Hand-over note after the visit to a folk-band supplier

The customer sells to bands that play amplified mor lam at fairs and processions. They want an electric phin: a solid three-string Thai lute with the traditional naga head, sweeping to the bass side. Volume is 200 a year, in the upper middle of the market.

**Playing**
- Stock guitar strings: 0.30 and 0.43 mm plain and 0.66 mm wound, tuned E4, A3 and E3. No string may pull more than 90 N.
- Frets at semitones 1, 2, 3, 5, 7, 8, 10, 12, 13, 15, 17, 19, 20, 22 and 24, each within 0.3 mm of its true place.
- String clearance over the octave fret: 1.5 to 2.5 mm.
- Each string's length adjusts by at least 5 mm in all. A local repairer must be able to correct string height, string length and neck bow with hand tools.

**Sound**
- Two clearly different voices, at least one of them quiet near stage lights. Volume and tone are within reach while playing.
- Standard 6.35 mm mono lead, no battery.

**Size and handling**
- Packs into the customer's bag, 1,000 x 250 x 75 mm inside.
- At most 1,100 mm long when ready to play, and at most 2.6 kg.
- Hangs level on a strap, and lies on its back on a table without resting on the tuners.

**Abuse**
- A 100 N pull by hand at the top of the neck, a 50 N knock on the tip of the naga, and a 150 N jerk on the strap.
- Hot, humid weather and sweat.

**Maker**
A small stringed-instrument workshop, strong in wood. It has no budget for moulds or dies, and one person fits and sets up each instrument, so anything the guitar trade already sells should be considered.

The designer's answer:

**String length and pull**

The treble string sets the scale. It weighs 0.555 g/m, so at 574 mm sounding length it pulls 0.000555 x (2 x 0.574 x 330)² = 80 N. At 650 mm it would pull 102 N, over the 90 N limit. A much shorter scale crowds the top frets: at 570 mm, semitones 19 and 20 are already only 10.7 mm apart. I take a 570 mm scale, with the saddles' crests 4 mm behind the scale line to correct for string stiffness. The frame is designed for three strings at 80 N, 240 N in all.

**A naga that has to fit a bag**

The naga is 246 mm long. In line with the neck it would make the instrument about 1,120 mm long. Swept 30 degrees off square to the neck, it keeps the length to 999 mm but makes the width about 370 mm, and the bag takes 250 mm. A naga carved in one with the neck, or glued on, therefore fails. It has to come off, and it then lies beside the neck in the bag.

It plugs in on an 8 mm steel dowel, 100 mm long, half in each side. The 50 N knock bends the dowel with 50 x 246 = 12.3 Nm, which is 245 MPa on its 50 mm³ section modulus. C45 steel, which yields at 340 MPa or more, takes that; a wooden dowel of this size would snap.

The headstock is harder. Its hook turns almost across the grain, and at the 28 x 22 mm joint the same moment gives about 5.4 MPa if the wood takes it alone (12,300 / 2,260). Teak splits across the grain at 4 to 5 MPa. A brass socket, 10 mm outside and 50 mm long, is therefore glued into the hook and carries the moment back to where the head is wider. One M4 screw from the back locks the dowel.

Round the bass tuner's hole, the knock's 13 Nm would still pull plain teak apart across the grain at about 4.6 MPa, with little or no reserve. A 1 mm stainless steel plate is therefore glued to the head's bare face, under all three tuners' washers. It is some 200 times as stiff as teak across the grain. Per millimetre of width it raises the section modulus at the teak's back from 18²/6 = 54 mm² to about 112 mm², so the knock puts at most 4.6 x 54 / 112 = 2.2 MPa into the teak. Swelling adds to this, since the plate holds the face back and bends the wood: each 0.1% across the grain puts about 0.5 MPa of pull on the teak's back. At 0.3% the two make 3.7 MPa, with little reserve. The glue passes about 1,000 N into some 1,400 mm² on the hook's side of the hole, or 0.7 MPa.

**Neck and head**

The neck is a separate teak piece in a pocket in the body. A neck running through the body would put the whole instrument on the router as one long workpiece, and a damaged neck would scrap it.

The heel is 26 mm thick and butts against the pocket's end wall, which takes the string pull. Four 3.5 x 35 screws take the tipping. With a 100 N pull at the nut, 433 mm from the heel's end, plus the strings, the moment is about 48 Nm. The outer screws then carry about 360 N each. Each has 17 mm of thread in the heel, or 1.9 MPa on the thread's cylinder. By the handbook formula teak holds about 1,500 N on each.

A tilted head would press the strings into the nut. At 10 degrees it would need a blank about 54 mm thick and would hang below the body's back. I keep the head parallel and drop its face 11 mm below the fingerboard's glue face. The blank is then 33 mm thick, and the bass string still falls about 13 mm in 120 mm, or 6 degrees, so no string guide is needed.

Humid weather and steady pull will bow the neck. A bought two-way truss rod, 6 x 9 x 360 mm, lies under the fingerboard and is turned by a 4 mm key from the cove behind the nut. At its shallowest the neck keeps 6.5 mm of wood under the rod's channel.

**Fingerboard and frets**

The fingerboard is oiled rosewood, 6 mm thick, 37 mm wide at the nut and 43 mm at its end. Frets are sawn from stock nickel silver wire. Their slots run straight out at both edges, so one saw cuts them all. The black ABS nut is milled, with a notch for each string.

**Body**

The body is teak, 42 mm thick. Ten millimetres more would add about 0.3 kg and use up the mass allowance. Thinner, and the strap button on the head would stand below the back. The pocket leaves 18 mm of wood under the heel, or 16 mm over the neck plate's recess, and the controls sit under 5 mm of top, which suits their short threaded bushes. The cutaway clears the treble side of the neck up to about the 17th semitone; the frets beyond are reached over the body's edge.

**Bridge**

Strings could be anchored in the bridge's rear lip. They would then bend only about 6 degrees over the saddles and press down with 9 N. Strung through the body from ferrules in the back, they press with nearly their full 80 N, which holds each saddle on its two height screws.

Each saddle also has a lengthwise M3 screw through the lip, with a spring that takes up play. The lip carries 240 N about 8 mm above the plate, or 61 MPa in 2 mm steel. At 1 mm it would see about 245 MPa and bend.

**Two voices**

A single-coil pickup near the neck and a humbucker near the bridge give two voices, and the humbucker cancels mains hum. A three-way toggle selects either or both. Volume and tone pots sit on the treble side of the bridge. The circuit is passive. Pickups, ring, tuners, rod, controls, knobs, ferrules and strap buttons are all bought guitar parts.

**Making 200 a year**

- Body and neck are routed from both faces, drilled in jigs, sanded and varnished. Inside corners are rounded for the cutter, and wire tunnels are straight.
- The naga is carved from both sides with ball cutters. Its form is symmetrical, so one set of paths serves both.
- The bridge plate is laser cut, bent, drilled and plated in black nickel. The head, neck and jack plates are flat laser-cut stainless steel.
- Saddles are milled brass, chromed. The dowel and socket are sawn from bar and tube.
- The rear cover is milled from ABS sheet, since a mould would not pay.

**Order of assembly**

1. Bed the truss rod, glue on the fingerboard, nut and frets, and level the frets.
2. Glue the socket into the head, the plate onto its face and the dowel into the naga. Lock them together while the dowel's glue sets, so that the screw's hole lines up. Fit the tuners.
3. Press in the ferrules and screw on the neck.
4. Fit pickups, bridge and saddles, then controls. Solder, screw on the jack plate and test.
5. Close the back, fit strap buttons and naga, string it and set it up.

**Check against the brief**

- String pull: met, at most about 81 N (the wound string, 2.26 g/m) against 90 N.
- Fret places: true as drawn; the sawing is to be measured.
- Clearance over the octave fret: met, 1.84 mm as set, within 1.5 to 2.5 mm. The height screws can also take it outside the range.
- String length adjustment: met, 6 mm against 5 mm.
- Hand-tool correction: met for height and length (1.5 mm hex key, screwdriver). Neck bow is estimated at 0.16 mm at first and about twice that after creep; the rod's correction is to be tested.
- Two voices, one quiet: not shown yet. The pickups sit 54 and 123 mm from the saddles' crests, with the humbucker alone as the quiet setting. The cavities still need shielding, and both voices a trial near stage lights. The single coil will hum near lights.
- Volume and tone within reach, 6.35 mm lead, no battery: met, with the knobs 43 and 60 mm from the treble saddle's crest.
- Bag: met, 877 x 208 x 64 mm without the naga, in 1,000 x 250 x 75 mm. The naga with its dowel, about 296 x 85 x 29 mm, fits the 120 mm beside the neck.
- Length ready to play: met, 999 mm of 1,100 mm.
- Mass: about 2.3 kg by estimate, against 2.6 kg; to be weighed.
- Level on the strap: to be tested. One button is on the tail and one on the back of the head.
- Flat on a table: met. The head's strap button comes level with the back, and the tuner keys clear the table by at least 0.5 mm.
- 100 N at the neck: the screws hold by the working above; the whole neck is to be tested.
- 50 N on the naga: not shown. With 0.3% swelling the sums reach 3.7 of the 4 MPa at which teak may split, with no notch factor for the hole. That factor and the swelling in humid weather are to be worked out before release; if the wood fails, the head needs a cross-grain layer. The knock is to be tested, also after damp storage. The dowel holds, and with the head plate the wood round the bass tuner's hole is estimated at 2.2 MPa before any swelling, about half of what splits teak. The naga should come off for transport.
- 150 N on the strap: to be tested. The button's screw has 19 mm in the head.
- Heat, humidity and sweat: to be tested on the varnish and plating, and on the head plate's glue and the wood under it, since the teak swells and the steel doesn't.
- Price level: not costed; parts and hours at 200 a year are to be added up.

One more weakness stays open: the pickups' height screws have no stops and come out if turned too far. They need a stop, or the repairer a stated limit of turns.

design.py (build123d, millimetres) builds the pieces and their assembly, and ends with product, the parts list, where each made piece names the folder of its shop programs. Its other words: bodies: what moves as one, the first standing still; joins: how the copies of a body hold; joints: a tree, each at 0 in the pose drawn; couples: gears, screws, belts and cables; followers: pushed along until they touch; springs: their two ends; cables: drawn only; order: each copy with the way it comes from, and how far; show: about six seconds of the product at work; yearly: how many are made in a year; spec: the ratings, loads, sizes and flows of such a product. Part 1 of 2:

FILE: design.py
"""Electric phin, a three-string Thai lute. It lies on its back, the neck along +y, the scale line at y = 0."""
from build123d import *


# Strings and frets
SCALE = 570
SEMITONES = (1, 2, 3, 5, 7, 8, 10, 12, 13, 15, 17, 19, 20, 22, 24)
GAUGES, STRING_PULL = (0.66, 0.43, 0.3), 80  # E3, A3, E4, and the most that one pulls, in newtons
BRIDGE_PITCH, NUT_PITCH = 12.5, 10.5
FRET_W, FRET_H, FRET_BEVEL = 2.6, 1.2, 30  # stock jumbo fret wire; its ends lie flush in the bevel of the board's edge
TANG_W, TANG_H, FRET_SLOT_W, FRET_SLOT_DEPTH = 0.5, 1.6, 0.6, 2  # the trade's tang and slot
BARB_W, BARB_ZS = 0.8, (-0.6, -1.3)  # across the barbs, which bite 0.1 into each wall; each row is drawn as one ridge
NUT_W, NUT_T, NUT_H, NUT_R = 37, 5, 9, 2
NOTCH_WS = (0.75, 0.5, 0.4)  # each 0.1 at most over its string
NOTCH_Z, NOTCH_ANGLE = 7.5, 5  # the floor falls away behind the front edge, so that the string sounds from there

# Body: origin on its back, under the middle of the scale line
BODY_T, BACK_R = 42, 6
BEVEL = 6
HORN, HORN_ROOT, TAIL, TAIL_ROOT, SPUR = (-51, 263), (-39, 255), (-28.5, -118), (16, -107), (59, 157)
HEEL_BASS, HEEL_TREBLE = (-19, 253), (20.5, 214)
BASS_SIDE = (HORN, (-44.5, 232), (-47.5, 198), (-57, 163), (-71, 116), (-88, 69), (-101, 24), (-103, -15),
             (-90, -49), (-66, -71), (-42, -85), (-28.5, -100), TAIL)
TREBLE_SIDE = (TAIL_ROOT, (38, -104.5), (55, -97.5), (75, -77), (95, -49), (104.5, -6), (98, 39), (80, 84), (63, 122), SPUR)
CUTAWAY = (SPUR, (44, 163), (30, 176), (23.5, 194), HEEL_TREBLE)
HORN_TOP = (HORN_ROOT, (-45, 258), HORN)
CORNER_R, FIT = 5, 0.4  # routed corners, and the room round what lies in a recess
SINGLE_FLOOR, HUMBUCKER_FLOOR, TOP_T = BODY_T - 15, BODY_T - 20, 5
SPRING_SEAT_D, SPRING_SEAT_DEPTH = 6, 2
CONTROL_W, COVER_W, COVER_T, COVER_SCREWS = 34, 58, 2, (70, 49)
JACK_AT, JACK_Z, JACK_ANGLE = (51, -92), BODY_T - 18, 30
JACK_BORE, JACK_BORE_DEPTH = 22, 27
# Wire tunnels (mouth, direction, diameter, depth): between the pickups, on to the controls, bridge ground
TUNNELS = (((0, 137, BODY_T - 8), (0, -12, -1), 8, 70), ((29, 32, BODY_T - 12), (3, -3, -2), 8, 28), ((18, -20, BODY_T), (1, 0, -1), 4, 24))

# Neck and fingerboard: origin on the glue face, at the front of the nut
GLUE_Z, BOARD_T, BOARD_L, BOARD_END_W = BODY_T + 2, 6, 433, 43
HEEL_T = 26
BACK_AXIS_Z, BACK_FLARE_R = 4, 30  # the back is a cone about an axis over the glue face, flared at both ends
BACK_CONE = ((21.5, -288), (19.5, -22))  # radius, y
HEAD_Z, COVE_R = -11, 30  # the face lies so low that even the bass string breaks 6 degrees over the nut
HEAD_T, HEAD_R, HEAD_ROOT_Y = 22, 6, 8
JOINT_AT, JOINT_W, JOINT_HEADING = (-55, 170), 28, 160
HEAD_OUTSIDE = ((27.5, 28), (22, 80), (9, 134), (-16, 166))
HEAD_INSIDE = ((-31, 28), (-24.5, 65), (-26.5, 105), (-37, 137))
# A steel plate on its face, under the tuners' washers, holds the short grain together round the bass tuner's hole
HEAD_PLATE, HEAD_PLATE_T = ((-7, 42), (20.5, 42), (5, 127), (-18.5, 160), (-43, 173.5), (-48, 159.5), (-28, 142)), 1
# Two-way truss rod of the trade's low section, turned by a 4 mm key from the cove behind the nut
TRUSS_W, TRUSS_H, TRUSS_L, TRUSS_Y, TRUSS_AXIS_Z = 6, 9, 360, 7, -5.8
TRUSS_BAR_T, TRUSS_BLOCK_L, TRUSS_D, TRUSS_NUT_L, TRUSS_KEY = 2.5, 12, 4.5, 15, 4
NECK_PLATE_Y, NECK_PLATE, NECK_SCREWS = 178, (32, 48, 2), (20, 36)

# Tuners: x, y, heading of the key, and how far it is turned
TUNERS = ((-3, 125, 18, 50), (5, 87, 12, 15), (11, 51, 8, 0))
POST_D, POST_H, POST_EYE_H = 6, 11, 6
TUNER_SEAT_T, TUNER_POCKET, TUNER_POCKET_AT = 18, (40, 29, 6), (8, -0.5)  # each is sunk into the back of the headstock
TUNER_HOLE, TUNER_BOSS_H, TUNER_LUG, TUNER_LUG_T = 10, 10, (-6, -11), 2
TUNER_RATIO, WORM_AT, WORM_L, WORM_TURNS = 15, (0, 7.5, -5), 7.5, 4

# Finial: origin in the middle of the joint, x along the grain
FINIAL_HEADING, SHANK_L = 150, 14
ROOT_HEADING = JOINT_HEADING - FINIAL_HEADING
# It comes off for carrying. Its dowel plugs into a socket that bridges the hook's short grain, and one screw locks it there
DOWEL_D, DOWEL_L, GLUE_GAP = 8, 100, 0.2
SOCKET_D, SOCKET_BORE, SOCKET_MOUTH, SOCKET_L, SOCKET_SUNK = 10, 8.2, 9.2, 50, 1
LOCK_SCREW, LOCK_HEAD, LOCK_AT = (4, 12), 9, 42
# Oval sections: x, y, heading, width, thickness. The tips are left 3 thick, or the router would break them
SERPENT = ((13, 3.5, 15, 33, 23), (29, 10, 12, 42, 25), (51, 13, -8, 48, 25), (76, 5, -18, 44, 21), (104, -9, -22, 37, 20),
           (134, -20, -18, 22, 14), (161, -30, -10, 18, 11), (187, -31, 10, 17, 10), (209, -22, 25, 16, 9),
           (227, -15, 14, 10, 6), (246, -12, 6, 3, 3))
JAWS = (((48, 1, -40, 12, 9), (65, -11, -25, 23, 16), (83, -17, -45, 24, 16), (90, -31, -95, 11, 9), (87, -41, -130, 3, 3)),
        ((104, -12, -50, 16, 12), (115, -24, -60, 16, 13), (118, -36, -95, 9, 8), (114, -44, -130, 3, 3)))
MANE = (((86, 3, 15, 16, 12), (104, 4, 5, 21, 16), (117, 6, 25, 13, 10), (124, 13, 55, 3, 3)),
        ((108, -11, 10, 14, 12), (122, -10, 5, 18, 15), (133, -7, 30, 12, 10), (139, 0, 60, 3, 3)),
        ((128, -19, 0, 12, 9), (143, -20, 5, 17, 14), (154, -18, 25, 12, 10), (160, -11, 60, 3, 3)))
COLLARS, COLLAR_W = ((13, 3.5, 15, 38, 28), (18, 5.5, 15, 40, 28), (42, 13, -22, 54, 29), (47, 12.5, -22, 54, 29)), 12
# Gouge cuts in its face, each an arc through three points: cheek, eye, mouth, jaw, mane and the crest's curl
GOUGE_D, GOUGE_DEPTHS = 2.5, (-0.1, 0.9, -0.1)  # each cut runs out at both ends
CUTS = (((97, 10), (88, 1), (89, -11)), ((91, 16), (82.5, 4), (83, -10)), ((92, 0), (98, 3), (105, 1)), ((92, -4), (98, -7), (106, -3)),
        ((93, -11), (106, -12), (119, -10)), ((100, -18), (112, -17), (127, -19)), ((56, -10), (70, -17), (87, -24)),
        ((105, 7), (113, 6), (120, 9)), ((120, -5), (128, -7), (136, -4)), ((134, -17), (146, -19), (157, -15)),
        ((200, -25), (207, -27), (216, -23)), ((203, -20), (211, -21), (221, -16)))
RIBS, RIB = ((164, -31), (169, -32), (174, -32), (179, -32), (184, -31), (189, -30), (194, -28)), ((0, 6), (1, 0), (3, -6))
SCALES_AT, SCALES_HEADING, SCALES, SCALES_PITCH, SCALE_CUT = (56, 14), -18, (5, 4), (5.5, 8), ((1, -2.5), (-0.5, 0), (1, 2.5))

# Bridge
BRIDGE_W, BRIDGE_FRONT, BRIDGE_REAR, BRIDGE_T, LIP_H, BEND_R, BRIDGE_R = 47, 11.5, -29, 2, 13.5, 1.5, 3
BRIDGE_SCREWS = ((-19, 2), (19, 2), (-BRIDGE_PITCH / 2, -21), (BRIDGE_PITCH / 2, -21))
STRING_Y, STRING_HOLE = -12, 3  # strung through the body
SADDLE_W, SADDLE_L, SADDLE_T, SADDLE_Y, SADDLE_Z = 11, 19, 6, -1, BODY_T + 13
SADDLE_SLOT_W, SADDLE_SLOT_L, SADDLE_SLOT_Y, SADDLE_SLOT_CHAMFER = 4.2, 7, -11.5, 0.5
NOSE_R, GROOVE_D, GROOVE_R, GROOVE_DEPTH = 3, 4, 4.5, 0.4  # one round groove bends the string from the slot over the crest, and locates it
HEIGHT_SCREWS, HEIGHT_SCREW_L = ((-3, -2.5), (3, -2.5)), 10
SADDLE_SETTING, SADDLE_OUT, M3, M3_PITCH = 3, 7.5, 3, 0.5  # it is set within 3 either way; run on forward, it leaves its screw
FERRULE_D, FERRULE_L, FERRULE_RIM_D, FERRULE_RIM_T, FERRULE_GRIP = 8, 10, 10, 1, 0.1
FERRULE_BORE, FERRULE_BORE_DEPTH, FERRULE_HOLE, FERRULE_LEAD, BALL_D, BALL_H = 5, 7, 2, 0.5, 4, 3
SADDLE_SPRING = {"wire": 0.35, "outer": 4.8, "active_coils": 7, "free_length": 15,
                 "fitted_length": SADDLE_Y - SADDLE_L - BRIDGE_REAR - BRIDGE_T}

# Pickups, of the standard guitar sizes
HUMBUCKER_Y, HUMBUCKER_Z, HUMBUCKER, HUMBUCKER_H, HUMBUCKER_SCREWS = 50, BODY_T + 8, (70, 38), 16, 78
SINGLE_Y, SINGLE_Z, SINGLE, SINGLE_SCREWS, SINGLE_EAR_T = 118.5, BODY_T + 6.5, (70, 18), 77, 3
POLES, POLE_PITCH, POLE_D, POLE_H, POLE_SCREWS_Y, PICKUP_ROOM = 6, 10.4, 5, 0.8, -10.5, 1.5
POLE_L, FOOT_T, PICKUP_TRAVEL = 12, 2.5, (-2, 1.5)
RING, RING_SCREWS, RING_R, RING_ROOM = (91, 45, 6), (82.5, 37), 3, 0.3
PICKUP_SPRING = {"wire": 0.6, "outer": 4.6, "active_coils": 11, "free_length": 18, "fitted_length": 12}

# Controls and fittings
TOGGLE_AT, VOLUME_AT, TONE_AT = (58, 8.5), (50, -25), (35.5, -59)
TOGGLE_HOLE, TOGGLE_THROW, TOGGLE_PIVOT, POT_HOLE, POT_TURN, JACK_HOLE = 12.5, 18, 7, 8, 300, 9.5
POT_H, POT_SHAFT_L, POT_LUGS = 9, 18, ((5, 12, -10), (0, 12, -10), (-5, 12, -10))  # low end, wiper, high end
TOGGLE_LUGS = ((0, 6, -22), (0, 0, -22), (0, -6, -22), (6, 0, -22))  # neck, common, bridge, frame
JACK_LUGS = ((-6, -5, -12), (6, -5, -12))  # sleeve, tip
KNOB_D, KNOB_H, KNOB_RIM, KNOB_SKIRT, GRIP_D, GRIP_TOP_D, GRIP_R = 25.5, 12.5, 1.5, 4.5, 17, 15.5, 1.5
KNOB_BORE, KNOB_MOUTH, KNOB_BORE_DEPTH = 5.7, 7, 11  # its splines grip those of the 6 mm shaft
KNOB_RECESS, KNOB_RECESS_DEPTH = 14, 3
TICKS, TICK_FROM, TICK_L, TICK_D, TICK_DEPTH = 10, 0.7, 2, 1.5, 0.2
JACK_PLATE, JACK_SCREWS, PLATE_R = (43, 30, 1.5), (33, 20), 4
BUTTON_H, BUTTON_R = 11, 1
HEAD_BUTTON = (-5, 20)  # on the back of the headstock, so that the neck hangs level on the strap
BUTTON = ((10, 0), (10, 2), (8, 4), (8, 6.5), (11.5, 8.5), (11.5, BUTTON_H))  # diameter, height

# Threaded bushes of the bought units (diameter, pitch, length), their washers (bore, outside) and nuts (across, height, flats)
TUNER_BUSH, TUNER_WASHER, WASHER_T = (8, 0.75, 15), (8.2, 14), 0.5
TOGGLE_BUSH, TOGGLE_WASHER, TOGGLE_NUT = (12, 1, 10), (12.2, 18), (15, 2.5, 24)
JACK_BUSH, JACK_WASHER, JACK_NUT = (9, 0.75, 7), (9.2, 15), (12, 2.5, 6)
POT_BUSH, POT_WASHER, POT_NUT = (7, 0.75, 9), (7.2, 12), (10, 2, 6)

# Screws (diameter, length), and the drills and the pan head (diameter, height) for each diameter
NECK_SCREW, BUTTON_SCREW, SINGLE_SCREW, TOP_SCREW, COVER_SCREW = (3.5, 35), (3, 30), (2.5, 25), (2.5, 20), (2.5, 12)
JACK_SCREW, TUNER_SCREW, SADDLE_SCREW, HUMBUCKER_SCREW = (2.2, 13), (2.2, 9.5), (M3, 16), (2.5, 25)
SINGLE_PITCH, HUMBUCKER_PITCH = 0.45 * SINGLE_SCREW[0], 0.45
PILOT = {2.2: 1.6, 2.5: 1.8, 3: 2.1, 3.5: 2.5}
CLEAR = {2.2: 2.4, 2.5: 2.7, 3: 3.4, 3.5: 4, 4: 4.5}
PAN_HEAD = {2.2: (4.2, 1.8), 2.5: (5, 2.1), 3: (5.6, 2.4)}

UP, DOWN = (Align.CENTER, Align.CENTER, Align.MIN), (Align.CENTER, Align.CENTER, Align.MAX)


def upright(x, y, heading, z=0):
    """The upright plane at x, y that faces along a heading."""
    way = Vector(1, 0).rotate(Axis.Z, heading)
    return Plane((x, y, z), x_dir=way.rotate(Axis.Z, 90), z_dir=way)


def point(place, *local):
    return (place * Pos(*local)).position


def corners(pitch, place=Pos()):
    """The four holes of a rectangular pattern."""
    return [point(place, i * pitch[0] / 2, j * pitch[1] / 2) for i, j in ((-1, -1), (1, -1), (1, 1), (-1, 1))]


def pair(pitch, y=0, z=0):
    return [(-pitch / 2, y, z), (pitch / 2, y, z)]


def board_width(y):
    return NUT_W - (BOARD_END_W - NUT_W) * y / BOARD_L


# Places that follow from the sizes
NECK_PLACE = Pos(0, SCALE, GLUE_Z)
POCKET_Z, HEAD_BACK_Z, CEILING_Z = GLUE_Z - HEEL_T, HEAD_Z - HEAD_T, BODY_T - TOP_T
COVE_Y = NUT_T + 2 + (COVE_R ** 2 - (COVE_R + HEAD_Z) ** 2) ** 0.5
JOINT = upright(*JOINT_AT, JOINT_HEADING, HEAD_Z - HEAD_T / 2)
ROOT = upright(0, 0, ROOT_HEADING)
PLUG = upright(*JOINT_AT, FINIAL_HEADING, JOINT.origin.Z)
LOCK = Pos(*tuple(point(PLUG.location, 0, 0, -LOCK_AT))[:2], HEAD_BACK_Z) * Rot(X=180)
FRET_YS = [SCALE * (2 ** (-n / 12) - 1) for n in SEMITONES]
FRET_LENGTHS = {n: round(board_width(y), 1) for n, y in zip(SEMITONES, FRET_YS)}
STRING_XS, NOTCH_XS = [(-pitch, 0, pitch) for pitch in (BRIDGE_PITCH, NUT_PITCH)]
STRING_HOLES = [(x, STRING_Y, 0) for x in STRING_XS]
SADDLE_AXIS_Z = SADDLE_Z - SADDLE_T / 2
SADDLE_TRAVEL = (-SADDLE_SETTING, SADDLE_OUT)
SPRING_SEAT_Z = SINGLE_FLOOR - SPRING_SEAT_DEPTH
SINGLE_EAR_Z = SPRING_SEAT_Z + PICKUP_SPRING["fitted_length"]
FOOT_Z = BODY_T - PICKUP_SPRING["fitted_length"]
SHOULDER_Z = CEILING_Z - WASHER_T
KNOB_Z = SHOULDER_Z + POT_SHAFT_L - KNOB_BORE_DEPTH
CONTROL_RUN = Vector(TOGGLE_AT) - Vector(TONE_AT)
COVER_PLACE = Plane(Vector(TONE_AT) + CONTROL_RUN / 2, x_dir=CONTROL_RUN).location
JACK_FACE = upright(*JACK_AT, JACK_ANGLE - 90, JACK_Z)
TAIL_FACE = Plane((Vector(*TAIL, BODY_T) + TAIL_ROOT) / 2, z_dir=(Vector(TAIL_ROOT) - TAIL).rotate(Axis.Z, -90))
HEAD_BUTTON_PLACE = Pos(*HEAD_BUTTON, HEAD_BACK_Z) * Rot(X=180)
TUNER_PLACES = [Pos(x, y, HEAD_Z - TUNER_SEAT_T) * Rot(Z=heading) for x, y, heading, _ in TUNERS]
NECK_HOLES = corners(NECK_SCREWS, Pos(0, NECK_PLATE_Y))
HEEL_HOLES = corners(NECK_SCREWS, Pos(0, NECK_PLATE_Y - SCALE, -HEEL_T))
RING_HOLES = corners(RING_SCREWS, Pos(0, HUMBUCKER_Y, BODY_T))
SINGLE_HOLES = pair(SINGLE_SCREWS, SINGLE_Y, SPRING_SEAT_Z)
SINGLE_LOWEST = SINGLE_EAR_Z + SINGLE_EAR_T + PICKUP_TRAVEL[0] - SPRING_SEAT_Z  # the screws' heads over the springs' seats
BRIDGE_HOLES = [Vector(x, y, BODY_T) for x, y in BRIDGE_SCREWS]


def pilot(screw, through):
    """Diameter and depth of the pilot hole for a screw that first passes through so much."""
    return PILOT[screw[0]], screw[1] - through + 0.5


def drill(places, d, depth):
    """Drilled holes, with their points, down the z axis of each place."""
    with Locations(*places):
        Cylinder(d / 2, depth, align=DOWN, mode=Mode.SUBTRACT)
        with Locations((0, 0, -depth)):
            Cone(0, d / 2, 0.3 * d, align=DOWN, mode=Mode.SUBTRACT)


def from_below(points):
    return [Pos(p) * Rot(X=180) for p in points]


def countersink(points, screw):
    with Locations(*points):
        CounterSinkHole(CLEAR[screw[0]] / 2, screw[0], counter_sink_angle=90)


# ---- Woodwork

def body_outline():
    with BuildSketch() as outline:
        with BuildLine():
            for side in (BASS_SIDE, TREBLE_SIDE, CUTAWAY, HORN_TOP):
                Spline(*side)
            Line(TAIL, TAIL_ROOT)
            Polyline(HEEL_TREBLE, HEEL_BASS, HORN_ROOT)
        make_face()
    return outline.sketch


def board_outline(end=0):
    with BuildSketch() as outline:
        Polygon(*pair(BOARD_END_W, -BOARD_L), *pair(board_width(end), end)[::-1], align=None)
        fillet(outline.vertices().group_by(Axis.Y)[0], CORNER_R)
    return outline.sketch


def neck_pockets():
    """The seat, whose end wall the heel bears on, and its opening into the cutaway, where the treble wall would get thin."""
    with BuildSketch() as seat:
        Polygon(*pair(BOARD_END_W + FIT, SCALE - BOARD_L), *pair(board_width(HORN[1] - SCALE) + FIT, HORN[1])[::-1], align=None)
        fillet(seat.vertices(), CORNER_R)
    return seat.sketch, Pos(HEEL_TREBLE) * RectangleRounded(18, 40, CORNER_R)


def single_outline(room=0):
    with BuildSketch() as outline:
        SlotOverall(SINGLE_SCREWS + 7.5, SINGLE[1])
        with BuildLine():
            belly = ThreePointArc((-34, -8.9), (0, -13), (34, -8.9))
            Line(belly @ 1, belly @ 0)
        make_face()
        if room:
            offset(amount=room)
    return outline.sketch


def humbucker_cavities():
    """The rooms for its cover and for its feet."""
    return [Pos(0, HUMBUCKER_Y) * RectangleRounded(w, h, CORNER_R)
            for w, h in ([size + 2 * PICKUP_ROOM for size in HUMBUCKER], (HUMBUCKER_SCREWS + 9, 16))]


def control_outline(width):
    with BuildSketch() as outline:
        SlotCenterToCenter(round(CONTROL_RUN.length), width)
    return outline.sketch


def plate_outline(size, room=0):
    with BuildSketch() as outline:
        RectangleRounded(size[0] + 2 * room, size[1] + 2 * room, PLATE_R + room)
    return outline.sketch


def body_pockets():
    """Outline and depth of each pocket in the top, and of each in the back."""
    floors = ((neck_pockets(), POCKET_Z), ([Pos(0, SINGLE_Y) * single_outline(PICKUP_ROOM)], SINGLE_FLOOR), (humbucker_cavities(), HUMBUCKER_FLOOR))
    top = [(pocket, BODY_T - floor) for pockets, floor in floors for pocket in pockets]
    back = [(COVER_PLACE * control_outline(COVER_W + 2 * FIT), COVER_T), (COVER_PLACE * control_outline(CONTROL_W), CEILING_Z),
            (Pos(0, NECK_PLATE_Y) * plate_outline(NECK_PLATE, FIT), NECK_PLATE[2])]
    return top, back

def make_body():
    top, back = body_pockets()
    with BuildPart() as body:
        extrude(body_outline(), BODY_T, dir=(0, 0, 1))
        chamfer(body.faces().sort_by(Axis.Z)[-1].edges(), BEVEL)
        split(bisect_by=JACK_FACE, keep=Keep.BOTTOM)
        fillet(body.faces().sort_by(Axis.Z)[0].edges(), BACK_R)
        for outline, depth in top:
            extrude(Pos(Z=BODY_T) * outline, depth, dir=(0, 0, -1), mode=Mode.SUBTRACT)
        for outline, depth in back:
            extrude(outline, depth, dir=(0, 0, 1), mode=Mode.SUBTRACT)
        for places, d in (([TOGGLE_AT], TOGGLE_HOLE), ([VOLUME_AT, TONE_AT], POT_HOLE),
                          (STRING_HOLES, STRING_HOLE), (NECK_HOLES, CLEAR[NECK_SCREW[0]])):
            with Locations(*places):
                Hole(d / 2)
        with Locations(*from_below(STRING_HOLES)):
            CounterBoreHole(FERRULE_D / 2, (FERRULE_RIM_D + FIT) / 2, FERRULE_RIM_T, FERRULE_L + 0.5)
        drill(BRIDGE_HOLES, *pilot(TOP_SCREW, BRIDGE_T))
        drill(RING_HOLES, *pilot(TOP_SCREW, RING[2]))
        with Locations(*SINGLE_HOLES):
            Cylinder(SPRING_SEAT_D / 2, SPRING_SEAT_DEPTH, align=UP, mode=Mode.SUBTRACT)
        drill(SINGLE_HOLES, *pilot(SINGLE_SCREW, SINGLE_LOWEST))
        drill(from_below(corners(COVER_SCREWS, COVER_PLACE)), *pilot(COVER_SCREW, 0))
        drill([JACK_FACE.location * Pos(p) for p in corners(JACK_SCREWS)], *pilot(JACK_SCREW, JACK_PLATE[2]))
        drill([JACK_FACE], JACK_BORE, JACK_BORE_DEPTH)
        drill([TAIL_FACE], *pilot(BUTTON_SCREW, BUTTON_H))
        for mouth, way, d, depth in TUNNELS:
            drill([Plane(mouth, z_dir=-Vector(way)).offset(d)], d, depth + d)
    return body.part


def head_sides():
    """The outer and the inner edge of the hook, each from its shoulder to the joint."""
    ends = [point(JOINT.location, *p) for p in pair(JOINT_W)]
    return [Edge.make_spline([*map(Vector, side), Vector(end.X, end.Y)]) for side, end in zip((HEAD_OUTSIDE, HEAD_INSIDE), ends)]

def head_outline():
    outside, inside = head_sides()
    with BuildSketch() as outline:
        with BuildLine():
            add([outside, inside])
            Line(outside @ 1, inside @ 1)
            Polyline(inside @ 0, *pair(board_width(HEAD_ROOT_Y), HEAD_ROOT_Y), outside @ 0)
        make_face()
    return outline.sketch


def back_profile():
    """The neck's back as radius (x) along the neck (y)."""
    with BuildLine() as profile:
        cone = Line(*BACK_CONE)
        JernArc(cone @ 0, -(cone % 0), BACK_FLARE_R, 75)
        JernArc(cone @ 1, cone % 1, BACK_FLARE_R, -80)
    return profile.wire()


def tuner_pockets():
    with BuildSketch() as pocket, Locations(TUNER_POCKET_AT):
        RectangleRounded(*TUNER_POCKET)
    return [place * pocket.sketch for place in TUNER_PLACES]


def truss_channel():
    with BuildSketch() as channel:
        SlotArc(Edge.make_line((0, TRUSS_Y - TRUSS_L), (0, COVE_Y)), TRUSS_W + FIT)
    return channel.sketch


def make_neck():
    with BuildPart() as neck:
        extrude(Pos(Z=HEAD_BACK_Z) * head_outline(), HEAD_T, dir=(0, 0, 1))
        fillet(neck.edges().filter_by(GeomType.BSPLINE), HEAD_R)
        extrude(board_outline(COVE_Y), -HEAD_BACK_Z, dir=(0, 0, -1))
        with Locations((0, BACK_CONE[0][1], -HEEL_T)):
            Box(2 * BOARD_END_W, BOARD_L, HEAD_T, align=(Align.CENTER, Align.MAX, Align.MAX), mode=Mode.SUBTRACT)
        with Locations((0, COVE_Y, HEAD_Z + COVE_R)):
            Cylinder(COVE_R, BOARD_END_W, rotation=(0, 90, 0), mode=Mode.SUBTRACT)
        with BuildSketch(Plane.XY.offset(BACK_AXIS_Z)):
            with BuildLine():
                profile = back_profile()
                add(profile)
                Line(profile @ 0, profile @ 1)
            make_face()
        revolve(axis=Axis((0, 0, BACK_AXIS_Z), (0, 1, 0)), mode=Mode.SUBTRACT)
        extrude(truss_channel(), TRUSS_H, dir=(0, 0, -1), mode=Mode.SUBTRACT)
        for pocket in tuner_pockets():
            extrude(pocket, HEAD_T, dir=(0, 0, -1), mode=Mode.SUBTRACT)
        with Locations(*TUNER_PLACES):
            Hole(TUNER_HOLE / 2)
        drill(from_below(point(place, *TUNER_LUG) for place in TUNER_PLACES), *pilot(TUNER_SCREW, TUNER_LUG_T))
        drill(from_below(HEEL_HOLES), *pilot(NECK_SCREW, POCKET_Z))
        drill([HEAD_BUTTON_PLACE], *pilot(BUTTON_SCREW, BUTTON_H))
        drill([PLUG.offset(SOCKET_SUNK)], SOCKET_D + GLUE_GAP, SOCKET_L + 2 * SOCKET_SUNK)
        with Locations(LOCK):
            CounterSinkHole(CLEAR[LOCK_SCREW[0]] / 2, LOCK_HEAD / 2, HEAD_T / 2, 90)
    return neck.part


def make_fingerboard():
    with BuildPart() as board:
        extrude(board_outline(NUT_T), BOARD_T - TANG_H)
        extrude(board.faces().sort_by(Axis.Z)[-1], TANG_H, taper=FRET_BEVEL)
        split(bisect_by=Plane.XZ)
        with Locations(*[(0, y, BOARD_T) for y in FRET_YS]):
            Box(BOARD_END_W, FRET_SLOT_W, FRET_SLOT_DEPTH, align=DOWN, mode=Mode.SUBTRACT)
    return board.part


def carved(rows):
    """A smooth body through oval sections."""
    with BuildPart() as form:
        for x, y, heading, width, thickness in rows:
            with BuildSketch(upright(x, y, heading)):
                Ellipse(width / 2, thickness / 2)
        loft()
    return form.part


def collar(x, y, heading, width, thickness):
    """The sections of a bead round the serpent's neck."""
    feet = [point(upright(x, y, heading).location, 0, 0, side * COLLAR_W / 2) for side in (-1, 1)]
    first, last = [(p.X, p.Y, heading, width - 12, thickness - 12) for p in feet]
    return first, (x, y, heading, width, thickness), last


def gouge_paths(form):
    """The gouge's centre line for each cut, rib and scale, laid on the form."""
    (rows, count), (along, across) = SCALES, SCALES_PITCH
    scales = [Pos(SCALES_AT) * Rot(Z=SCALES_HEADING) * Pos(i * along, (j - (count - 1 + i % 2) / 2) * across)
              for i in range(rows) for j in range(count + i % 2)]
    cuts = [*CUTS, *[[Vector(at) + p for p in RIB] for at in RIBS], *[[point(at, *p) for p in SCALE_CUT] for at in scales]]
    laid = [[form.find_intersection_points(Axis(Vector(p) + (0, 0, HEAD_T), (0, 0, -1)))[0] for p in cut] for cut in cuts]
    return [Edge.make_three_point_arc(*[p + normal * (GOUGE_D / 2 - depth) for (p, normal), depth in zip(cut, GOUGE_DEPTHS)])
            for cut in laid]


def finial_form():
    with BuildPart() as form:
        with BuildSketch(ROOT):
            RectangleRounded(JOINT_W, HEAD_T, HEAD_R)
        extrude(amount=SHANK_L)
        add([carved(rows) for rows in (SERPENT, *JAWS, *MANE, *[collar(*row) for row in COLLARS])])
    return form.part


def make_finial():  # its back is left smooth
    form = finial_form()
    with BuildPart() as finial:
        add(form)
        add([Solid.sweep(Face(Wire.make_circle(GOUGE_D / 2, Plane(path @ 0, z_dir=path % 0))), path) for path in gouge_paths(form)],
            mode=Mode.SUBTRACT)
        drill([-Plane.YZ.offset(-1)], DOWEL_D + GLUE_GAP, DOWEL_L / 2 + 2)
    return finial.part


def fret_section():
    with BuildSketch() as section:
        with BuildLine():
            crown = ThreePointArc((FRET_W / 2, 0), (0, FRET_H), (-FRET_W / 2, 0))
            Line(crown @ 1, crown @ 0)
        make_face()
        Rectangle(TANG_W, TANG_H, align=(Align.CENTER, Align.MAX))
        Polygon(*pair(TANG_W, BARB_ZS[1]), *pair(BARB_W, BARB_ZS[0])[::-1], align=None)
    return section.sketch


def make_fret(length):
    """Its length is that of the tang's foot; the ends lean in."""
    with BuildPart() as fret:
        extrude(Plane.YZ * fret_section(), length, both=True)
        with BuildSketch(Plane.XZ), Locations((0, -TANG_H)):
            Trapezoid(length, 2 * (TANG_H + FRET_H), 90 - FRET_BEVEL, align=(Align.CENTER, Align.MIN))
        extrude(amount=FRET_W, both=True, mode=Mode.INTERSECT)
    return fret.part


def notch_places():
    """The front end of each notch's floor, with y along it."""
    return [Pos(x, 0, NOTCH_Z) * Rot(X=-NOTCH_ANGLE) for x in NOTCH_XS]


def make_nut():
    with BuildPart() as nut:
        Box(NUT_W, NUT_T, NUT_H, align=(Align.CENTER, Align.MIN, Align.MIN))
        fillet(nut.edges().filter_by(Axis.Y).group_by(Axis.Z)[-1], NUT_R)
        for place, width in zip(notch_places(), NOTCH_WS):
            with Locations(place):
                Box(width, 3 * NUT_T, NUT_H, align=UP, mode=Mode.SUBTRACT)
    return nut.part


# ---- Fittings that the workshop makes

def make_bridge_plate():
    with BuildPart() as plate:
        with Locations((0, BRIDGE_REAR)):
            for depth, height in ((BRIDGE_FRONT - BRIDGE_REAR, BRIDGE_T), (BRIDGE_T, LIP_H)):
                Box(BRIDGE_W, depth, height, align=(Align.CENTER, Align.MIN, Align.MIN))
        across = plate.edges().filter_by(Axis.X).group_by(Axis.Y)
        fillet(across[1].sort_by(Axis.Z)[0], BEND_R)
        fillet(across[0].sort_by(Axis.Z)[0], BEND_R + BRIDGE_T)
        fillet(plate.edges().filter_by(Axis.Z).group_by(Axis.Y)[-1] + plate.edges().filter_by(Axis.Y).group_by(Axis.Z)[-1], BRIDGE_R)
        countersink([(x, y, BRIDGE_T) for x, y in BRIDGE_SCREWS], TOP_SCREW)
        with Locations(*STRING_HOLES):
            Hole(STRING_HOLE / 2)
        with Locations(Plane.XZ), Locations(*[(x, SADDLE_AXIS_Z - BODY_T) for x in STRING_XS]):
            Hole(CLEAR[M3] / 2)
    return plate.part


def over_crest(d, angle):
    """The centre of a string or cutter that lies in the saddle's groove, so many degrees behind the crest."""
    return point(Pos(0, -NOSE_R, -GROOVE_DEPTH - GROOVE_R) * Rot(X=angle), 0, 0, GROOVE_R + d / 2)


def saddle_slot():
    with BuildSketch() as slot, Locations((0, SADDLE_SLOT_Y)):
        SlotOverall(SADDLE_SLOT_L, SADDLE_SLOT_W, rotation=90)
    return slot.sketch


def make_saddle():
    """Origin over its front face. The string sounds from the groove's crest."""
    with BuildPart() as saddle:
        Box(SADDLE_W, SADDLE_L, SADDLE_T, align=(Align.CENTER, Align.MAX, Align.MAX))
        fillet(saddle.edges().group_by(Axis.Y)[-1].sort_by(Axis.Z)[-1], NOSE_R)
        extrude(saddle_slot(), -SADDLE_T, mode=Mode.SUBTRACT)
        chamfer(saddle.faces().sort_by(Axis.Z)[-1].inner_wires().edges(), SADDLE_SLOT_CHAMFER)
        with BuildLine():
            arc = ThreePointArc(*[over_crest(GROOVE_D, angle) for angle in (-45, 0, 90)])
            Line(arc @ 1, arc @ 1 - (0, 0, SADDLE_T))
        with BuildSketch(Plane(arc @ 0, z_dir=arc % 0)):
            Circle(GROOVE_D / 2)
        sweep(mode=Mode.SUBTRACT)
        with Locations(*HEIGHT_SCREWS):
            Hole(M3 / 2)
        with Locations(upright(0, -SADDLE_L, -90, -SADDLE_T / 2)):
            Hole(M3 / 2, SADDLE_L + SADDLE_SLOT_Y)
    return saddle.part


def make_spring(spring):
    with BuildPart() as coil:
        Cylinder(spring["outer"] / 2, spring["fitted_length"], align=UP)
        Hole(spring["outer"] / 2 - spring["wire"])
    return coil.part


def make_dowel():
    with BuildPart() as dowel:
        Cylinder(DOWEL_D / 2, DOWEL_L)
        with Locations(upright(0, 0, -90, -LOCK_AT)):
            Hole(LOCK_SCREW[0] / 2)
    return dowel.part


def make_socket():
    with BuildPart() as socket:
        Cylinder(SOCKET_D / 2, SOCKET_L, align=DOWN)
        CounterSinkHole(SOCKET_BORE / 2, SOCKET_MOUTH / 2, counter_sink_angle=90)
        with Locations(upright(0, 0, -90, SOCKET_SUNK - LOCK_AT)):
            Cylinder(CLEAR[LOCK_SCREW[0]] / 2, SOCKET_D, align=UP, mode=Mode.SUBTRACT)
    return socket.part


def make_head_plate():
    with BuildPart() as plate:
        with BuildSketch() as outline:
            Polygon(*HEAD_PLATE, align=None)
            fillet(outline.vertices(), PLATE_R)
        extrude(amount=HEAD_PLATE_T)
        with Locations(*[row[:2] for row in TUNERS]):
            Hole(TUNER_HOLE / 2)
    return plate.part


def make_neck_plate():
    with BuildPart() as plate:
        extrude(plate_outline(NECK_PLATE), NECK_PLATE[2])
        countersink(corners(NECK_SCREWS, Pos(Z=NECK_PLATE[2])), NECK_SCREW)
    return plate.part


def make_rear_cover():
    with BuildPart() as cover:
        extrude(control_outline(COVER_W), COVER_T)
        countersink(corners(COVER_SCREWS, Pos(Z=COVER_T)), COVER_SCREW)
    return cover.part


def make_jack_plate():
    with BuildPart() as plate:
        extrude(plate_outline(JACK_PLATE), JACK_PLATE[2])
        Hole(JACK_HOLE / 2)
        with Locations(*corners(JACK_SCREWS)):
            Hole(CLEAR[JACK_SCREW[0]] / 2)
    return plate.part


# ---- Bought parts. The guitar units have the trade's usual outer and mounting sizes

def turned(*outline):
    """A round part from (radius, z) corners."""
    with BuildSketch(Plane.XZ) as profile:
        Polygon((0, outline[0][1]), *outline, (0, outline[-1][1]), align=None)
    revolve(profile.sketch)


def bush(d, pitch, length, align=UP):
    Cylinder(d / 2, length, align=align)


def hex_socket(key, depth):
    with BuildSketch() as hexagon:
        RegularPolygon(key / 2, 6, major_radius=False)
    extrude(hexagon.sketch, -depth, mode=Mode.SUBTRACT)


def teeth(count, tip, root):
    Polygon(*[Vector(0, (tip, root)[i % 2]).rotate(Axis.Z, 180 * i / count) for i in range(2 * count)], align=None)


def make_screw(d, length, pan=False, pointed=True):
    """Cross-recessed, with a countersunk or a pan head."""
    head = [(d / 2, -d / 2), (d, 0)]
    if pan:
        across, height = PAN_HEAD[d]
        head = [(d / 2, 0), (across / 2, 0), (across / 2, height / 2), (across / 3, height)]
    tip = [(0.2, -length), (d / 2, d - length)] if pointed else [(d / 2, -length)]
    with BuildPart() as screw:
        turned(*tip, *head)
        with Locations((0, 0, head[-1][1])), PolarLocations(0, 2, angular_range=180):
            Box(0.9 * d, 0.25 * d, 0.4 * d, align=DOWN, mode=Mode.SUBTRACT)
    return screw.part


def make_height_screw():
    with BuildPart() as screw:
        turned((1.1, -HEIGHT_SCREW_L), (M3 / 2, 0.4 - HEIGHT_SCREW_L), (M3 / 2, 0))
        hex_socket(1.5, 2)
    return screw.part


def make_washer(bore, outside, thickness=WASHER_T, sides=0):
    """With sides, a panel nut."""
    with BuildPart() as washer:
        with BuildSketch():
            RegularPolygon(outside / 2, sides, major_radius=False) if sides else Circle(outside / 2)
        extrude(amount=thickness)
        Hole(bore / 2)
    return washer.part


def make_lock_screw():
    d, length = LOCK_SCREW
    with BuildPart() as screw:
        turned((d / 2, -length), (d / 2, (d - LOCK_HEAD) / 2), (LOCK_HEAD / 2, 0))
        hex_socket(2.5, 1.8)
    return screw.part


def make_truss_rod():
    """The flat bar and its two blocks. Origin on the rod's axis at the end of its nut, z out along it, y up."""
    top, length = -TRUSS_AXIS_Z, TRUSS_L - TRUSS_NUT_L
    with BuildPart() as rod:
        with Locations((0, top, -TRUSS_NUT_L - length / 2)):
            Box(TRUSS_W, TRUSS_BAR_T, length, align=(Align.CENTER, Align.MAX, Align.CENTER))
            with Locations(*[(0, 0, side * (length - TRUSS_BLOCK_L) / 2) for side in (-1, 1)]):
                Box(TRUSS_W, TRUSS_H, TRUSS_BLOCK_L, align=(Align.CENTER, Align.MAX, Align.CENTER))
        Hole(TRUSS_D / 2 + 0.03)
    return rod.part


def make_truss_nut():
    """With its rod, whose right and left threads draw the blocks together or apart."""
    with BuildPart() as nut:
        turned((TRUSS_D / 2, -TRUSS_L), (TRUSS_D / 2, -TRUSS_NUT_L), (TRUSS_W / 2, -TRUSS_NUT_L), (TRUSS_W / 2, 0))
        hex_socket(TRUSS_KEY, 8)
    return nut.part

def make_ferrule():  # knurled, to bite into the wood; the cone of its seat leads the string to the hole
    rim, shank = FERRULE_RIM_D / 2, (FERRULE_D + FERRULE_GRIP) / 2
    with BuildPart() as ferrule:
        turned((rim, 0), (rim, FERRULE_RIM_T), (shank, FERRULE_RIM_T), (shank, FERRULE_L - 2 * FERRULE_LEAD), (shank - FERRULE_LEAD, FERRULE_L))
        drill([Rot(X=180)], FERRULE_BORE, FERRULE_BORE_DEPTH)
        Hole(FERRULE_HOLE / 2)
    return ferrule.part


def make_pickup_ring():
    with BuildPart() as ring:
        with BuildSketch():
            RectangleRounded(*RING[:2], RING_R)
            RectangleRounded(*[size + 2 * RING_ROOM for size in HUMBUCKER], RING_R + RING_ROOM, mode=Mode.SUBTRACT)
        extrude(amount=RING[2])
        countersink(corners(RING_SCREWS, Pos(Z=RING[2])), TOP_SCREW)
        with Locations(*pair(HUMBUCKER_SCREWS)):
            Hole(CLEAR[HUMBUCKER_SCREW[0]] / 2)
    return ring.part


def make_knob():
    rim, top = Vector(KNOB_D / 2, 0, KNOB_RIM), Vector(GRIP_D / 2, 0, KNOB_SKIRT)
    slope = (top - rim).normalized()
    tick = Plane(rim + slope * TICK_FROM + slope.rotate(Axis.Y, 90) * (TICK_D / 2 - TICK_DEPTH), z_dir=slope)
    with BuildPart() as knob:
        with BuildSketch(Plane.XZ) as profile:
            Polygon((0, 0), (rim.X, 0), (rim.X, rim.Z), (top.X, top.Z), (GRIP_TOP_D / 2, KNOB_H), (0, KNOB_H), align=None)
            fillet([v for v in profile.vertices() if 0 < v.X < rim.X], GRIP_R)
        revolve()
        Cylinder(KNOB_RECESS / 2, KNOB_RECESS_DEPTH, align=UP, mode=Mode.SUBTRACT)
        with Locations(Pos(Z=KNOB_RECESS_DEPTH) * Rot(X=180)):
            CounterSinkHole(KNOB_BORE / 2, KNOB_MOUTH / 2, KNOB_BORE_DEPTH - KNOB_RECESS_DEPTH)
        with PolarLocations(0, TICKS), Locations(tick):
            Cylinder(TICK_D / 2, TICK_L, align=UP, mode=Mode.SUBTRACT)
    return knob.part


def make_strap_button():
    with BuildPart() as button:
        with BuildSketch(Plane.XZ) as profile:
            Polygon((0, 0), *[(d / 2, h) for d, h in BUTTON], (0, BUTTON_H), align=None)
            fillet([v for v in profile.vertices() if v.X > 0 and v.Y > 0], BUTTON_R)
        revolve()
        countersink([(0, 0, BUTTON_H)], BUTTON_SCREW)
    return button.part


def make_tuner_housing():
    """Origin on its seat in the back of the headstock."""
    with BuildPart() as housing:
        turned((7, -11), (8.5, -10), (8.5, 0), (4.9, 0), (4.9, TUNER_BOSS_H))
        with Locations(WORM_AT):
            Cylinder(4.5, 20, rotation=(0, 90, 0))
        with BuildSketch():
            SlotCenterPoint(Vector(TUNER_LUG) / 2, TUNER_LUG, 6)
        extrude(amount=-TUNER_LUG_T)
        with Locations(TUNER_LUG):
            Hole(CLEAR[TUNER_SCREW[0]] / 2)
        with Locations((0, 0, TUNER_BOSS_H)):
            CounterBoreHole(POST_D / 2 + 0.03, TUNER_BUSH[0] / 2, TUNER_BOSS_H - 1, 18)
        with Locations((0, 0, WORM_AT[2])):
            Cylinder(5.2, 2.6, mode=Mode.SUBTRACT)
        with Locations(Pos(WORM_AT) * Rot(Y=90)):
            Cylinder(3.7, WORM_L + 0.1, mode=Mode.SUBTRACT)
            with Locations((0, 0, 10)):
                Hole(2.03, 17)
    return housing.part

def make_tuner_key():
    with BuildPart() as key:
        with Locations((8, 0, 0)):
            Cylinder(2, 30, rotation=(0, 90, 0))
        worm = Face(Wire.make_circle(3, upright(-WORM_L / 2, 0.6, 0)))  # a round thread
        add(Solid.extrude_linear_with_rotation(worm, (-WORM_L / 2, 0, 0), (WORM_L, 0, 0), 360 * WORM_TURNS))
        with Locations((16.1, 0, 0)):
            Cylinder(3.2, 12, rotation=(0, 90, 0))
        with BuildPart() as button:
            with BuildSketch() as outline:
                Polygon((21, -6), (36, -9.5), (36, 9.5), (21, 6), align=None)
                fillet(outline.vertices(), 4)
            extrude(amount=2.8, both=True)
            fillet(button.edges().filter_by(Plane.XY), 2)
    return key.part


def make_tuner_post():
    top, eye, r = TUNER_SEAT_T + POST_H, TUNER_SEAT_T + POST_EYE_H, POST_D / 2
    with BuildPart() as post:
        turned((r, -8), (r, eye - 2), (r - 0.5, eye - 1), (r - 0.5, eye + 1), (r, eye + 2), (r, top - 0.6), (r - 0.6, top))
        with BuildSketch(Plane.XY.offset(WORM_AT[2])):
            teeth(TUNER_RATIO, 5, 3.6)
        extrude(amount=1.25, both=True)
        with Locations(upright(0, 0, 0, eye)):
            Hole(0.8)
    return post.part


def make_tuner_bush():
    with BuildPart() as sleeve:
        bush(*TUNER_BUSH, DOWN)
        with BuildSketch():
            RegularPolygon(5, 6, major_radius=False)
        extrude(amount=2)
        Hole(POST_D / 2 + 0.05)
    return sleeve.part


def make_humbucker():
    """Origin on its cover."""
    foot = FOOT_Z - HUMBUCKER_Z
    with BuildPart() as pickup:
        with BuildSketch():
            RectangleRounded(*HUMBUCKER, RING_R)
        extrude(amount=-HUMBUCKER_H)
        fillet(pickup.edges().group_by(Axis.Z)[-1], 1.2)
        with BuildPart() as leg, Locations((HUMBUCKER[0] / 2 - 1.5, 0, foot - FOOT_T)):
            Box(1, 12, 12, align=(Align.MIN, Align.CENTER, Align.MIN))
            Box(8.5, 10, FOOT_T, align=(Align.MIN, Align.CENTER, Align.MIN))
        mirror(leg.part, Plane.YZ)
        with Locations(*pair(HUMBUCKER_SCREWS)):
            Hole(HUMBUCKER_SCREW[0] / 2)
        with Locations((0, POLE_SCREWS_Y)), GridLocations(POLE_PITCH, 0, POLES, 1):
            Cone(POLE_D / 2, POLE_D / 2 - 0.6, POLE_H, align=UP)
            Box(POLE_D, 0.8, POLE_H, rotation=(0, 0, 45), align=UP, mode=Mode.SUBTRACT)
    return pickup.part


def make_single_coil():
    """Origin under its ears."""
    with BuildPart() as pickup:
        with BuildSketch():
            SlotOverall(*SINGLE)
        extrude(amount=SINGLE_Z - SINGLE_EAR_Z)
        fillet(pickup.edges().group_by(Axis.Z)[-1], 1)
        extrude(single_outline(), SINGLE_EAR_T, dir=(0, 0, 1))
        Box(58, 12, 4, align=DOWN)  # bar magnets
        countersink(pair(SINGLE_SCREWS, 0, SINGLE_EAR_T), SINGLE_SCREW)
        with Locations((0, 0, SINGLE_Z - SINGLE_EAR_Z)), GridLocations(POLE_PITCH, 0, POLES, 1):
            Hole(POLE_D / 2, POLE_L - POLE_H)
    return pickup.part


def make_pole():
    with BuildPart() as pole:
        turned((POLE_D / 2, -POLE_L), (POLE_D / 2, -0.3), (POLE_D / 2 - 0.3, 0))
    return pole.part


def lugs(tips, length):
    with Locations(*tips):
        Box(2.5, 0.6, length, align=UP)


def make_pot():
    """Origin on the shoulder that bears on its lock washer."""
    with BuildPart() as pot:
        bush(*POT_BUSH)
        Hole(2.53)
        Cylinder(8.5, POT_H, align=DOWN)
        with Locations((0, 9, -2)):
            Box(15, 9, 1.5)
        lugs(POT_LUGS, 8)
    return pot.part


def make_pot_shaft():
    """6 mm across its 18 splines."""
    neck = POT_BUSH[2] + 0.5
    with BuildPart() as shaft:
        Cylinder(2.5, neck, align=UP)
        with BuildSketch(Plane.XY.offset(neck)):
            teeth(18, 3, 2.7)
        extrude(amount=POT_SHAFT_L - neck)
    return shaft.part


def make_capacitor():
    """Under the tone pot, with one lead on its case and one on its wiper lug"""
    lug = Vector(POT_LUGS[1])
    with BuildPart() as capacitor:
        with BuildLine() as leads:
            FilletPolyline((0, -2, -POT_H), (0, -2, -13), (0, lug.Y, -13), lug, radius=1)
        with BuildSketch(Plane(leads.line @ 0)):
            Circle(0.3)
        sweep()
        with Locations((0, 5, -13)):
            Cylinder(2.5, 9, rotation=(90, 0, 0))
    return capacitor.part


def make_toggle():
    """Origin on the shoulder that bears on its lock washer."""
    with BuildPart() as toggle:
        Box(16, 20, 18, align=DOWN)
        bush(*TOGGLE_BUSH)
        lugs(TOGGLE_LUGS, 5)
        with Locations((0, 0, TOGGLE_PIVOT)):
            Hole(3.55, 3.55)
    return toggle.part


def make_toggle_lever():
    with BuildPart() as lever:
        Sphere(3.5)
        turned((1.8, 0), (1.8, 6), (2.6, 6), (3.6, 16))
        with Locations((0, 0, 16.5)):
            Sphere(3.8)
    return lever.part


def make_jack():
    """For a 6.35 mm mono plug (IEC 60603-11). Origin on its shoulder."""
    with BuildPart() as jack:
        Cylinder(9.5, 4, align=DOWN)
        bush(*JACK_BUSH)
        Hole(6.4 / 2)
        lugs(JACK_LUGS, 9)
        with BuildSketch(Plane.YZ):
            Polygon((7, -4), (6, -14), (2.4, -17.5), (5, -22), (5.5, -22), (3, -17.5), (6.5, -14.2), (7.5, -4), align=None)
        extrude(amount=2.5, both=True)
    return jack.part


# ---- Assembly

FLIP = Rot(X=180)
FINIAL_PLACE = NECK_PLACE * Pos(JOINT.origin) * Rot(Z=FINIAL_HEADING)
TRUSS_PLACE = NECK_PLACE * upright(0, TRUSS_Y, 90, TRUSS_AXIS_Z).location
TUNER_SEATS = [NECK_PLACE * place for place in TUNER_PLACES]
BUTTON_SEATS = [TAIL_FACE.location, NECK_PLACE * HEAD_BUTTON_PLACE]
TOGGLE, VOLUME, TONE = [Pos(*at, SHOULDER_Z) for at in (TOGGLE_AT, VOLUME_AT, TONE_AT)]
JACK_SEAT, JACK = JACK_FACE.location, JACK_FACE.offset(-WASHER_T).location
FEET = pair(HUMBUCKER_SCREWS, HUMBUCKER_Y, FOOT_Z)


def fret(semitone):
    return NECK_PLACE * Pos(0, FRET_YS[SEMITONES.index(semitone)], BOARD_T) * make_fret(FRET_LENGTHS[semitone])


if __name__ == "__main__":
    assembly = Compound(children=[
        Pos() * make_body(),  # Body-1
        NECK_PLACE * make_neck(),  # Neck-1
        NECK_PLACE * make_fingerboard(),  # Fingerboard-1
        NECK_PLACE * make_nut(),  # Top nut-1
        fret(1),  # Fret 1-1
        fret(2),  # Fret 2-1
        fret(3),  # Fret 3-1
        fret(5),  # Fret 5-1
        fret(7),  # Fret 7-1
        fret(8),  # Fret 8-1
        fret(10),  # Fret 10-1
        fret(12),  # Fret 12-1
        fret(13),  # Fret 13-1
        fret(15),  # Fret 15-1
        fret(17),  # Fret 17-1
        fret(19),  # Fret 19-1
        fret(20),  # Fret 20-1
        fret(22),  # Fret 22-1
        fret(24),  # Fret 24-1
        TRUSS_PLACE * make_truss_rod(),  # Truss rod-1
        TRUSS_PLACE * make_truss_nut(),  # Truss nut-1
        FINIAL_PLACE * make_finial(),  # Finial-1
        NECK_PLACE * PLUG.location * make_dowel(),  # Dowel-1
        NECK_PLACE * PLUG.offset(-SOCKET_SUNK).location * make_socket(),  # Socket-1
        NECK_PLACE * LOCK * make_lock_screw(),  # Finial screw-1
        NECK_PLACE * Pos(Z=HEAD_Z) * make_head_plate(),  # Head plate-1
        Pos(0, NECK_PLATE_Y, NECK_PLATE[2]) * FLIP * make_neck_plate(),  # Neck plate-1
        *[place * make_screw(*NECK_SCREW) for place in from_below(NECK_HOLES)],  # Neck screw
        *[seat * make_tuner_housing() for seat in TUNER_SEATS],  # Tuner housing
        *[seat * Rot(Z=row[3] / TUNER_RATIO) * make_tuner_post() for seat, row in zip(TUNER_SEATS, TUNERS)],  # Tuner post
        *[seat * Pos(WORM_AT) * Rot(X=row[3]) * make_tuner_key() for seat, row in zip(TUNER_SEATS, TUNERS)],  # Tuner key
        *[seat * Pos(Z=TUNER_SEAT_T + HEAD_PLATE_T) * make_washer(*TUNER_WASHER) for seat in TUNER_SEATS],  # Tuner washer
        *[seat * Pos(Z=TUNER_SEAT_T + HEAD_PLATE_T + WASHER_T) * make_tuner_bush() for seat in TUNER_SEATS],  # Tuner bush
        *[seat * Pos(*TUNER_LUG, -TUNER_LUG_T) * FLIP * make_screw(*TUNER_SCREW, pan=True) for seat in TUNER_SEATS],  # Tuner screw
        Pos(Z=BODY_T) * make_bridge_plate(),  # Bridge plate-1
        *[Pos(p) * Pos(Z=BRIDGE_T) * make_screw(*TOP_SCREW) for p in BRIDGE_HOLES],  # Bridge screw
        *[Pos(x, SADDLE_Y, SADDLE_Z) * make_saddle() for x in STRING_XS],  # Saddle
        *[Pos(x, SADDLE_Y, BODY_T + BRIDGE_T + HEIGHT_SCREW_L) * Pos(p) * make_height_screw()
          for x in STRING_XS for p in HEIGHT_SCREWS],  # Height screw
        *[Pos(x, BRIDGE_REAR, SADDLE_AXIS_Z) * Rot(X=90) * make_screw(*SADDLE_SCREW, pan=True, pointed=False)
          for x in STRING_XS],  # Saddle screw
        *[Pos(x, SADDLE_Y - SADDLE_L, SADDLE_AXIS_Z) * Rot(X=90) * make_spring(SADDLE_SPRING) for x in STRING_XS],  # Saddle spring
        *[Pos(p) * make_ferrule() for p in STRING_HOLES],  # Ferrule
        Pos(0, HUMBUCKER_Y, BODY_T) * make_pickup_ring(),  # Pickup ring-1
        *[Pos(p) * Pos(Z=RING[2]) * make_screw(*TOP_SCREW) for p in RING_HOLES],  # Ring screw
        Pos(0, HUMBUCKER_Y, HUMBUCKER_Z) * make_humbucker(),  # Humbucker-1
        *[Pos(p) * make_screw(*HUMBUCKER_SCREW, pan=True, pointed=False)
          for p in pair(HUMBUCKER_SCREWS, HUMBUCKER_Y, BODY_T + RING[2])],  # Humbucker screw
        *[Pos(p) * make_spring(PICKUP_SPRING) for p in FEET + SINGLE_HOLES],  # Pickup spring
        Pos(0, SINGLE_Y, SINGLE_EAR_Z) * make_single_coil(),  # Single coil-1
        *[Pos(0, SINGLE_Y, SINGLE_Z + POLE_H) * place * make_pole() for place in GridLocations(POLE_PITCH, 0, POLES, 1)],  # Pole
        *[Pos(p) * make_screw(*SINGLE_SCREW) for p in pair(SINGLE_SCREWS, SINGLE_Y, SINGLE_EAR_Z + SINGLE_EAR_T)],  # Single coil screw
        TOGGLE * make_toggle(),  # Toggle switch-1
        TOGGLE * Pos(Z=TOGGLE_PIVOT) * make_toggle_lever(),  # Toggle lever-1
        TOGGLE * make_washer(*TOGGLE_WASHER),  # Toggle lock washer-1
        Pos(*TOGGLE_AT, BODY_T) * make_washer(*TOGGLE_WASHER),  # Toggle washer-1
        Pos(*TOGGLE_AT, BODY_T + WASHER_T) * make_washer(TOGGLE_BUSH[0], *TOGGLE_NUT),  # Toggle nut-1
        *[pot * make_pot() for pot in (VOLUME, TONE)],  # Pot
        *[pot * make_pot_shaft() for pot in (VOLUME, TONE)],  # Pot shaft
        *[pot * make_washer(*POT_WASHER) for pot in (VOLUME, TONE)],  # Pot lock washer
        *[Pos(*at, BODY_T) * make_washer(*POT_WASHER) for at in (VOLUME_AT, TONE_AT)],  # Pot washer
        *[Pos(*at, BODY_T + WASHER_T) * make_washer(POT_BUSH[0], *POT_NUT) for at in (VOLUME_AT, TONE_AT)],  # Pot nut
        *[Pos(*at, KNOB_Z) * make_knob() for at in (VOLUME_AT, TONE_AT)],  # Knob
        TONE * make_capacitor(),  # Capacitor-1
        JACK_SEAT * make_jack_plate(),  # Jack plate-1
        JACK * make_jack(),  # Jack-1
        JACK * make_washer(*JACK_WASHER),  # Jack lock washer-1
        JACK_SEAT * Pos(Z=JACK_PLATE[2]) * make_washer(*JACK_WASHER),  # Jack washer-1
        JACK_SEAT * Pos(Z=JACK_PLATE[2] + WASHER_T) * make_washer(JACK_BUSH[0], *JACK_NUT),  # Jack nut-1
        *[JACK_SEAT * Pos(p) * make_screw(*JACK_SCREW, pan=True) for p in corners(JACK_SCREWS, Pos(Z=JACK_PLATE[2]))],  # Jack plate screw
